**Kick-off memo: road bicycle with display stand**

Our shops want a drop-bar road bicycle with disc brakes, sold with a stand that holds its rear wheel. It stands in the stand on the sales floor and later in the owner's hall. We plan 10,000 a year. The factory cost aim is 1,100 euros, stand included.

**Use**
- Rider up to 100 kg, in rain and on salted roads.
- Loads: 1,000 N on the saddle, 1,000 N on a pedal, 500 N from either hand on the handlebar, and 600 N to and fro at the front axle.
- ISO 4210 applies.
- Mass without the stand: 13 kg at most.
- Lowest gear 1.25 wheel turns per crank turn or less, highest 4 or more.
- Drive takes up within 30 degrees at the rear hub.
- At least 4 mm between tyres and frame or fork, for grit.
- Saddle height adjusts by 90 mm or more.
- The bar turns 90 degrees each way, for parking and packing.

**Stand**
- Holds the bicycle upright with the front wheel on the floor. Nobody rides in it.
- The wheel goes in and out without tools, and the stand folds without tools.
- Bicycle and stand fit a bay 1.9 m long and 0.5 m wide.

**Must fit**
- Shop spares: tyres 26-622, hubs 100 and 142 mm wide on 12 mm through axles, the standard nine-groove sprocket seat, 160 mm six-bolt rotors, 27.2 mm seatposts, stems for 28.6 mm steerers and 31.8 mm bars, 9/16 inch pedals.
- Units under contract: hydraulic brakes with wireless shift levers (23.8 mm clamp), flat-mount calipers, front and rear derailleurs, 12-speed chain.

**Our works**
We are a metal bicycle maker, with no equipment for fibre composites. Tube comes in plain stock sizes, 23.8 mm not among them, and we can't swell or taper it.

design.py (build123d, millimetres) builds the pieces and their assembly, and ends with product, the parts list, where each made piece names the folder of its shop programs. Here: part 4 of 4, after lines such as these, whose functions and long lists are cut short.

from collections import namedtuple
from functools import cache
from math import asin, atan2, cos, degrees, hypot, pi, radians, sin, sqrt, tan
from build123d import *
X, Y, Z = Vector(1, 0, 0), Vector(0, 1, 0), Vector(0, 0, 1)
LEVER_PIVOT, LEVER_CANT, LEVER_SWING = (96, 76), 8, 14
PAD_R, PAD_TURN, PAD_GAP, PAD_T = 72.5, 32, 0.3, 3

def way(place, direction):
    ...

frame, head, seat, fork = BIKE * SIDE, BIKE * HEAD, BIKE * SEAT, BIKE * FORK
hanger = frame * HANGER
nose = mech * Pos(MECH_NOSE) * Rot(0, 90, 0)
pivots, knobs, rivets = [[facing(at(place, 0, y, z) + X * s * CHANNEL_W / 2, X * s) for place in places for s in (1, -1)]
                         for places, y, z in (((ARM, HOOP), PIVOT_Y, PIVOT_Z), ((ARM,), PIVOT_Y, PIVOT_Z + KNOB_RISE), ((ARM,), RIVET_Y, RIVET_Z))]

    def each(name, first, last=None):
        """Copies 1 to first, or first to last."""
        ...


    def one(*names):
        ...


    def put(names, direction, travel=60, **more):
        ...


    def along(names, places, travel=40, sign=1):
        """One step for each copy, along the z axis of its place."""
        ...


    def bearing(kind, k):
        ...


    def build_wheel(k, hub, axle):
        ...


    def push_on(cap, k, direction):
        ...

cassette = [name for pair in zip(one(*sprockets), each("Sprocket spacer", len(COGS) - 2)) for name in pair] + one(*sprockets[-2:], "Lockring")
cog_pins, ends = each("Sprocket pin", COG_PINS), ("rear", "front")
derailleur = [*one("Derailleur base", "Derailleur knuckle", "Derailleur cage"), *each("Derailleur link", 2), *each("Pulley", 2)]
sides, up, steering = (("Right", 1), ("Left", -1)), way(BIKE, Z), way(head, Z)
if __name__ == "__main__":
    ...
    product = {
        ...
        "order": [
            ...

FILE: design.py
            {"group": "freehub", "steps": [
                {"put": ["Freehub-1"]}, put(bearing("Hub", 3), -X), put("Freehub sleeve-1", X), put(bearing("Hub", 4), X),
                *[put(name, X) for name in cassette[:1] + [cog_pins] + cassette[1:]]]},  # the pins go into the largest sprocket first, and the others are pressed on to them
            {"group": "rear wheel", "steps": [
                *build_wheel(0, "Rear hub-1", "Rear axle-1"),
                *[put(name, X, 80) for name in ("Ratchet sleeve-1", "Ratchet ring-1", "Ratchet ring-2", "Ratchet spring-1", "Freehub seal-1", "@freehub")], *push_on("Drive cap-1", 4, X)]},
            put("@rear wheel", way(hanger, X), 500), put("Rear through axle-1", -X, 200),
            {"group": "front wheel", "steps": [*build_wheel(1, "Front hub-1", "Front axle-1"), *push_on("End cap-3", 3, X)]},
            put("@front wheel", way(fork, -Z), 400), put("Front through axle-1", -X, 150),
            put(derailleur, X), put("Derailleur bolt-1", X), {"put": one("Front derailleur", "Front cage"), "path": [way(seat, Z) * 70, X * 80]},
            *along(one("Tab washer", "Front derailleur screw"), [nose, nose], 30), {"put": ["Chain-1"], "in_place": "threaded"},
            put("Seat collar-1", way(seat, Z)),
            {"group": "saddle", "steps": [{"put": ["Rail clamp-1"]}, put(each("Barrel nut", 2), up), put(one("Right saddle rail", "Left saddle rail"), -up), put("Saddle shell-1", up), put("Saddle pad-1", up)]},
            {"group": "seatpost", "steps": [
                {"put": ["Seatpost-1"]}, put("Post head-1", way(seat, Z)), put("Post cradle-1", up), put("@saddle", up), put(each("Saddle screw", 2), way(seat, -Z))]},
            put("@seatpost", way(seat, Z), 160), put("Pinch screw-3", X),
            {"group": "stand", "steps": [
                {"put": each("Cross tube", 2)}, put(each("Stand rivet nut", 4), -Z), put(each("Stand rivet nut", 5, 8), Z), put("Stand channel-1", Z), put(each("Channel screw", 4), Z),
                put(each("Foot", 4), -Z), put(["Tube plug-1", "Tube plug-3"], X), put(["Tube plug-2", "Tube plug-4"], -X),
                {"group": "arm", "steps": [{"put": ["Stand arm-1"]}, *along(each("Clinch nut", 2), knobs, 20, -1), put("Stand yoke-1", Z), *along(each("Yoke rivet", 2), rivets)]},
                {"group": "hoop", "steps": [{"put": ["Stand hoop-1"]}, put("Hoop tread-1", -Z)]},
                put("@arm", Z, 100), put("@hoop", Z, 100), *along(each("Pivot screw", 4), pivots), *along(each("Lock nut", 4), pivots, 20, -1), *along(each("Knob", 2), knobs)]},
            put("@stand", Vector(0, -0.02, -1), 450),
        ],
        "show": [{"move": {"crank": 360, "pedal 1": -360, "pedal 2": -360}, "seconds": 3, "steady": True}, {"move": {"coast": 120}, "seconds": 1},
                 {"move": {"right brake": LEVER_SWING, "left brake": LEVER_SWING}, "seconds": 0.6}, {"move": {"right brake": 0, "left brake": 0, "steer": 35}, "seconds": 0.8},
                 {"move": {"steer": -35}, "seconds": 1}, {"move": {"steer": 0}, "seconds": 0.6}],
        "carries": [{"on": ["Saddle pad-1"], "newtons": 1000}],  # a rider on the road, not in the stand
        "spec": {"work": [{"drive": f"{hand} brake", "by": "hand", "out": f"{end} pad 1", "travel": PAD_GAP, "newtons": 4000} for hand, end in (("right", "rear"), ("left", "front"))],
                 "loads": [{"on": "Handlebar-1", "newtons": 500, "way": -Z}, {"joint": "crank", "newton_metres": 170}]},
    }
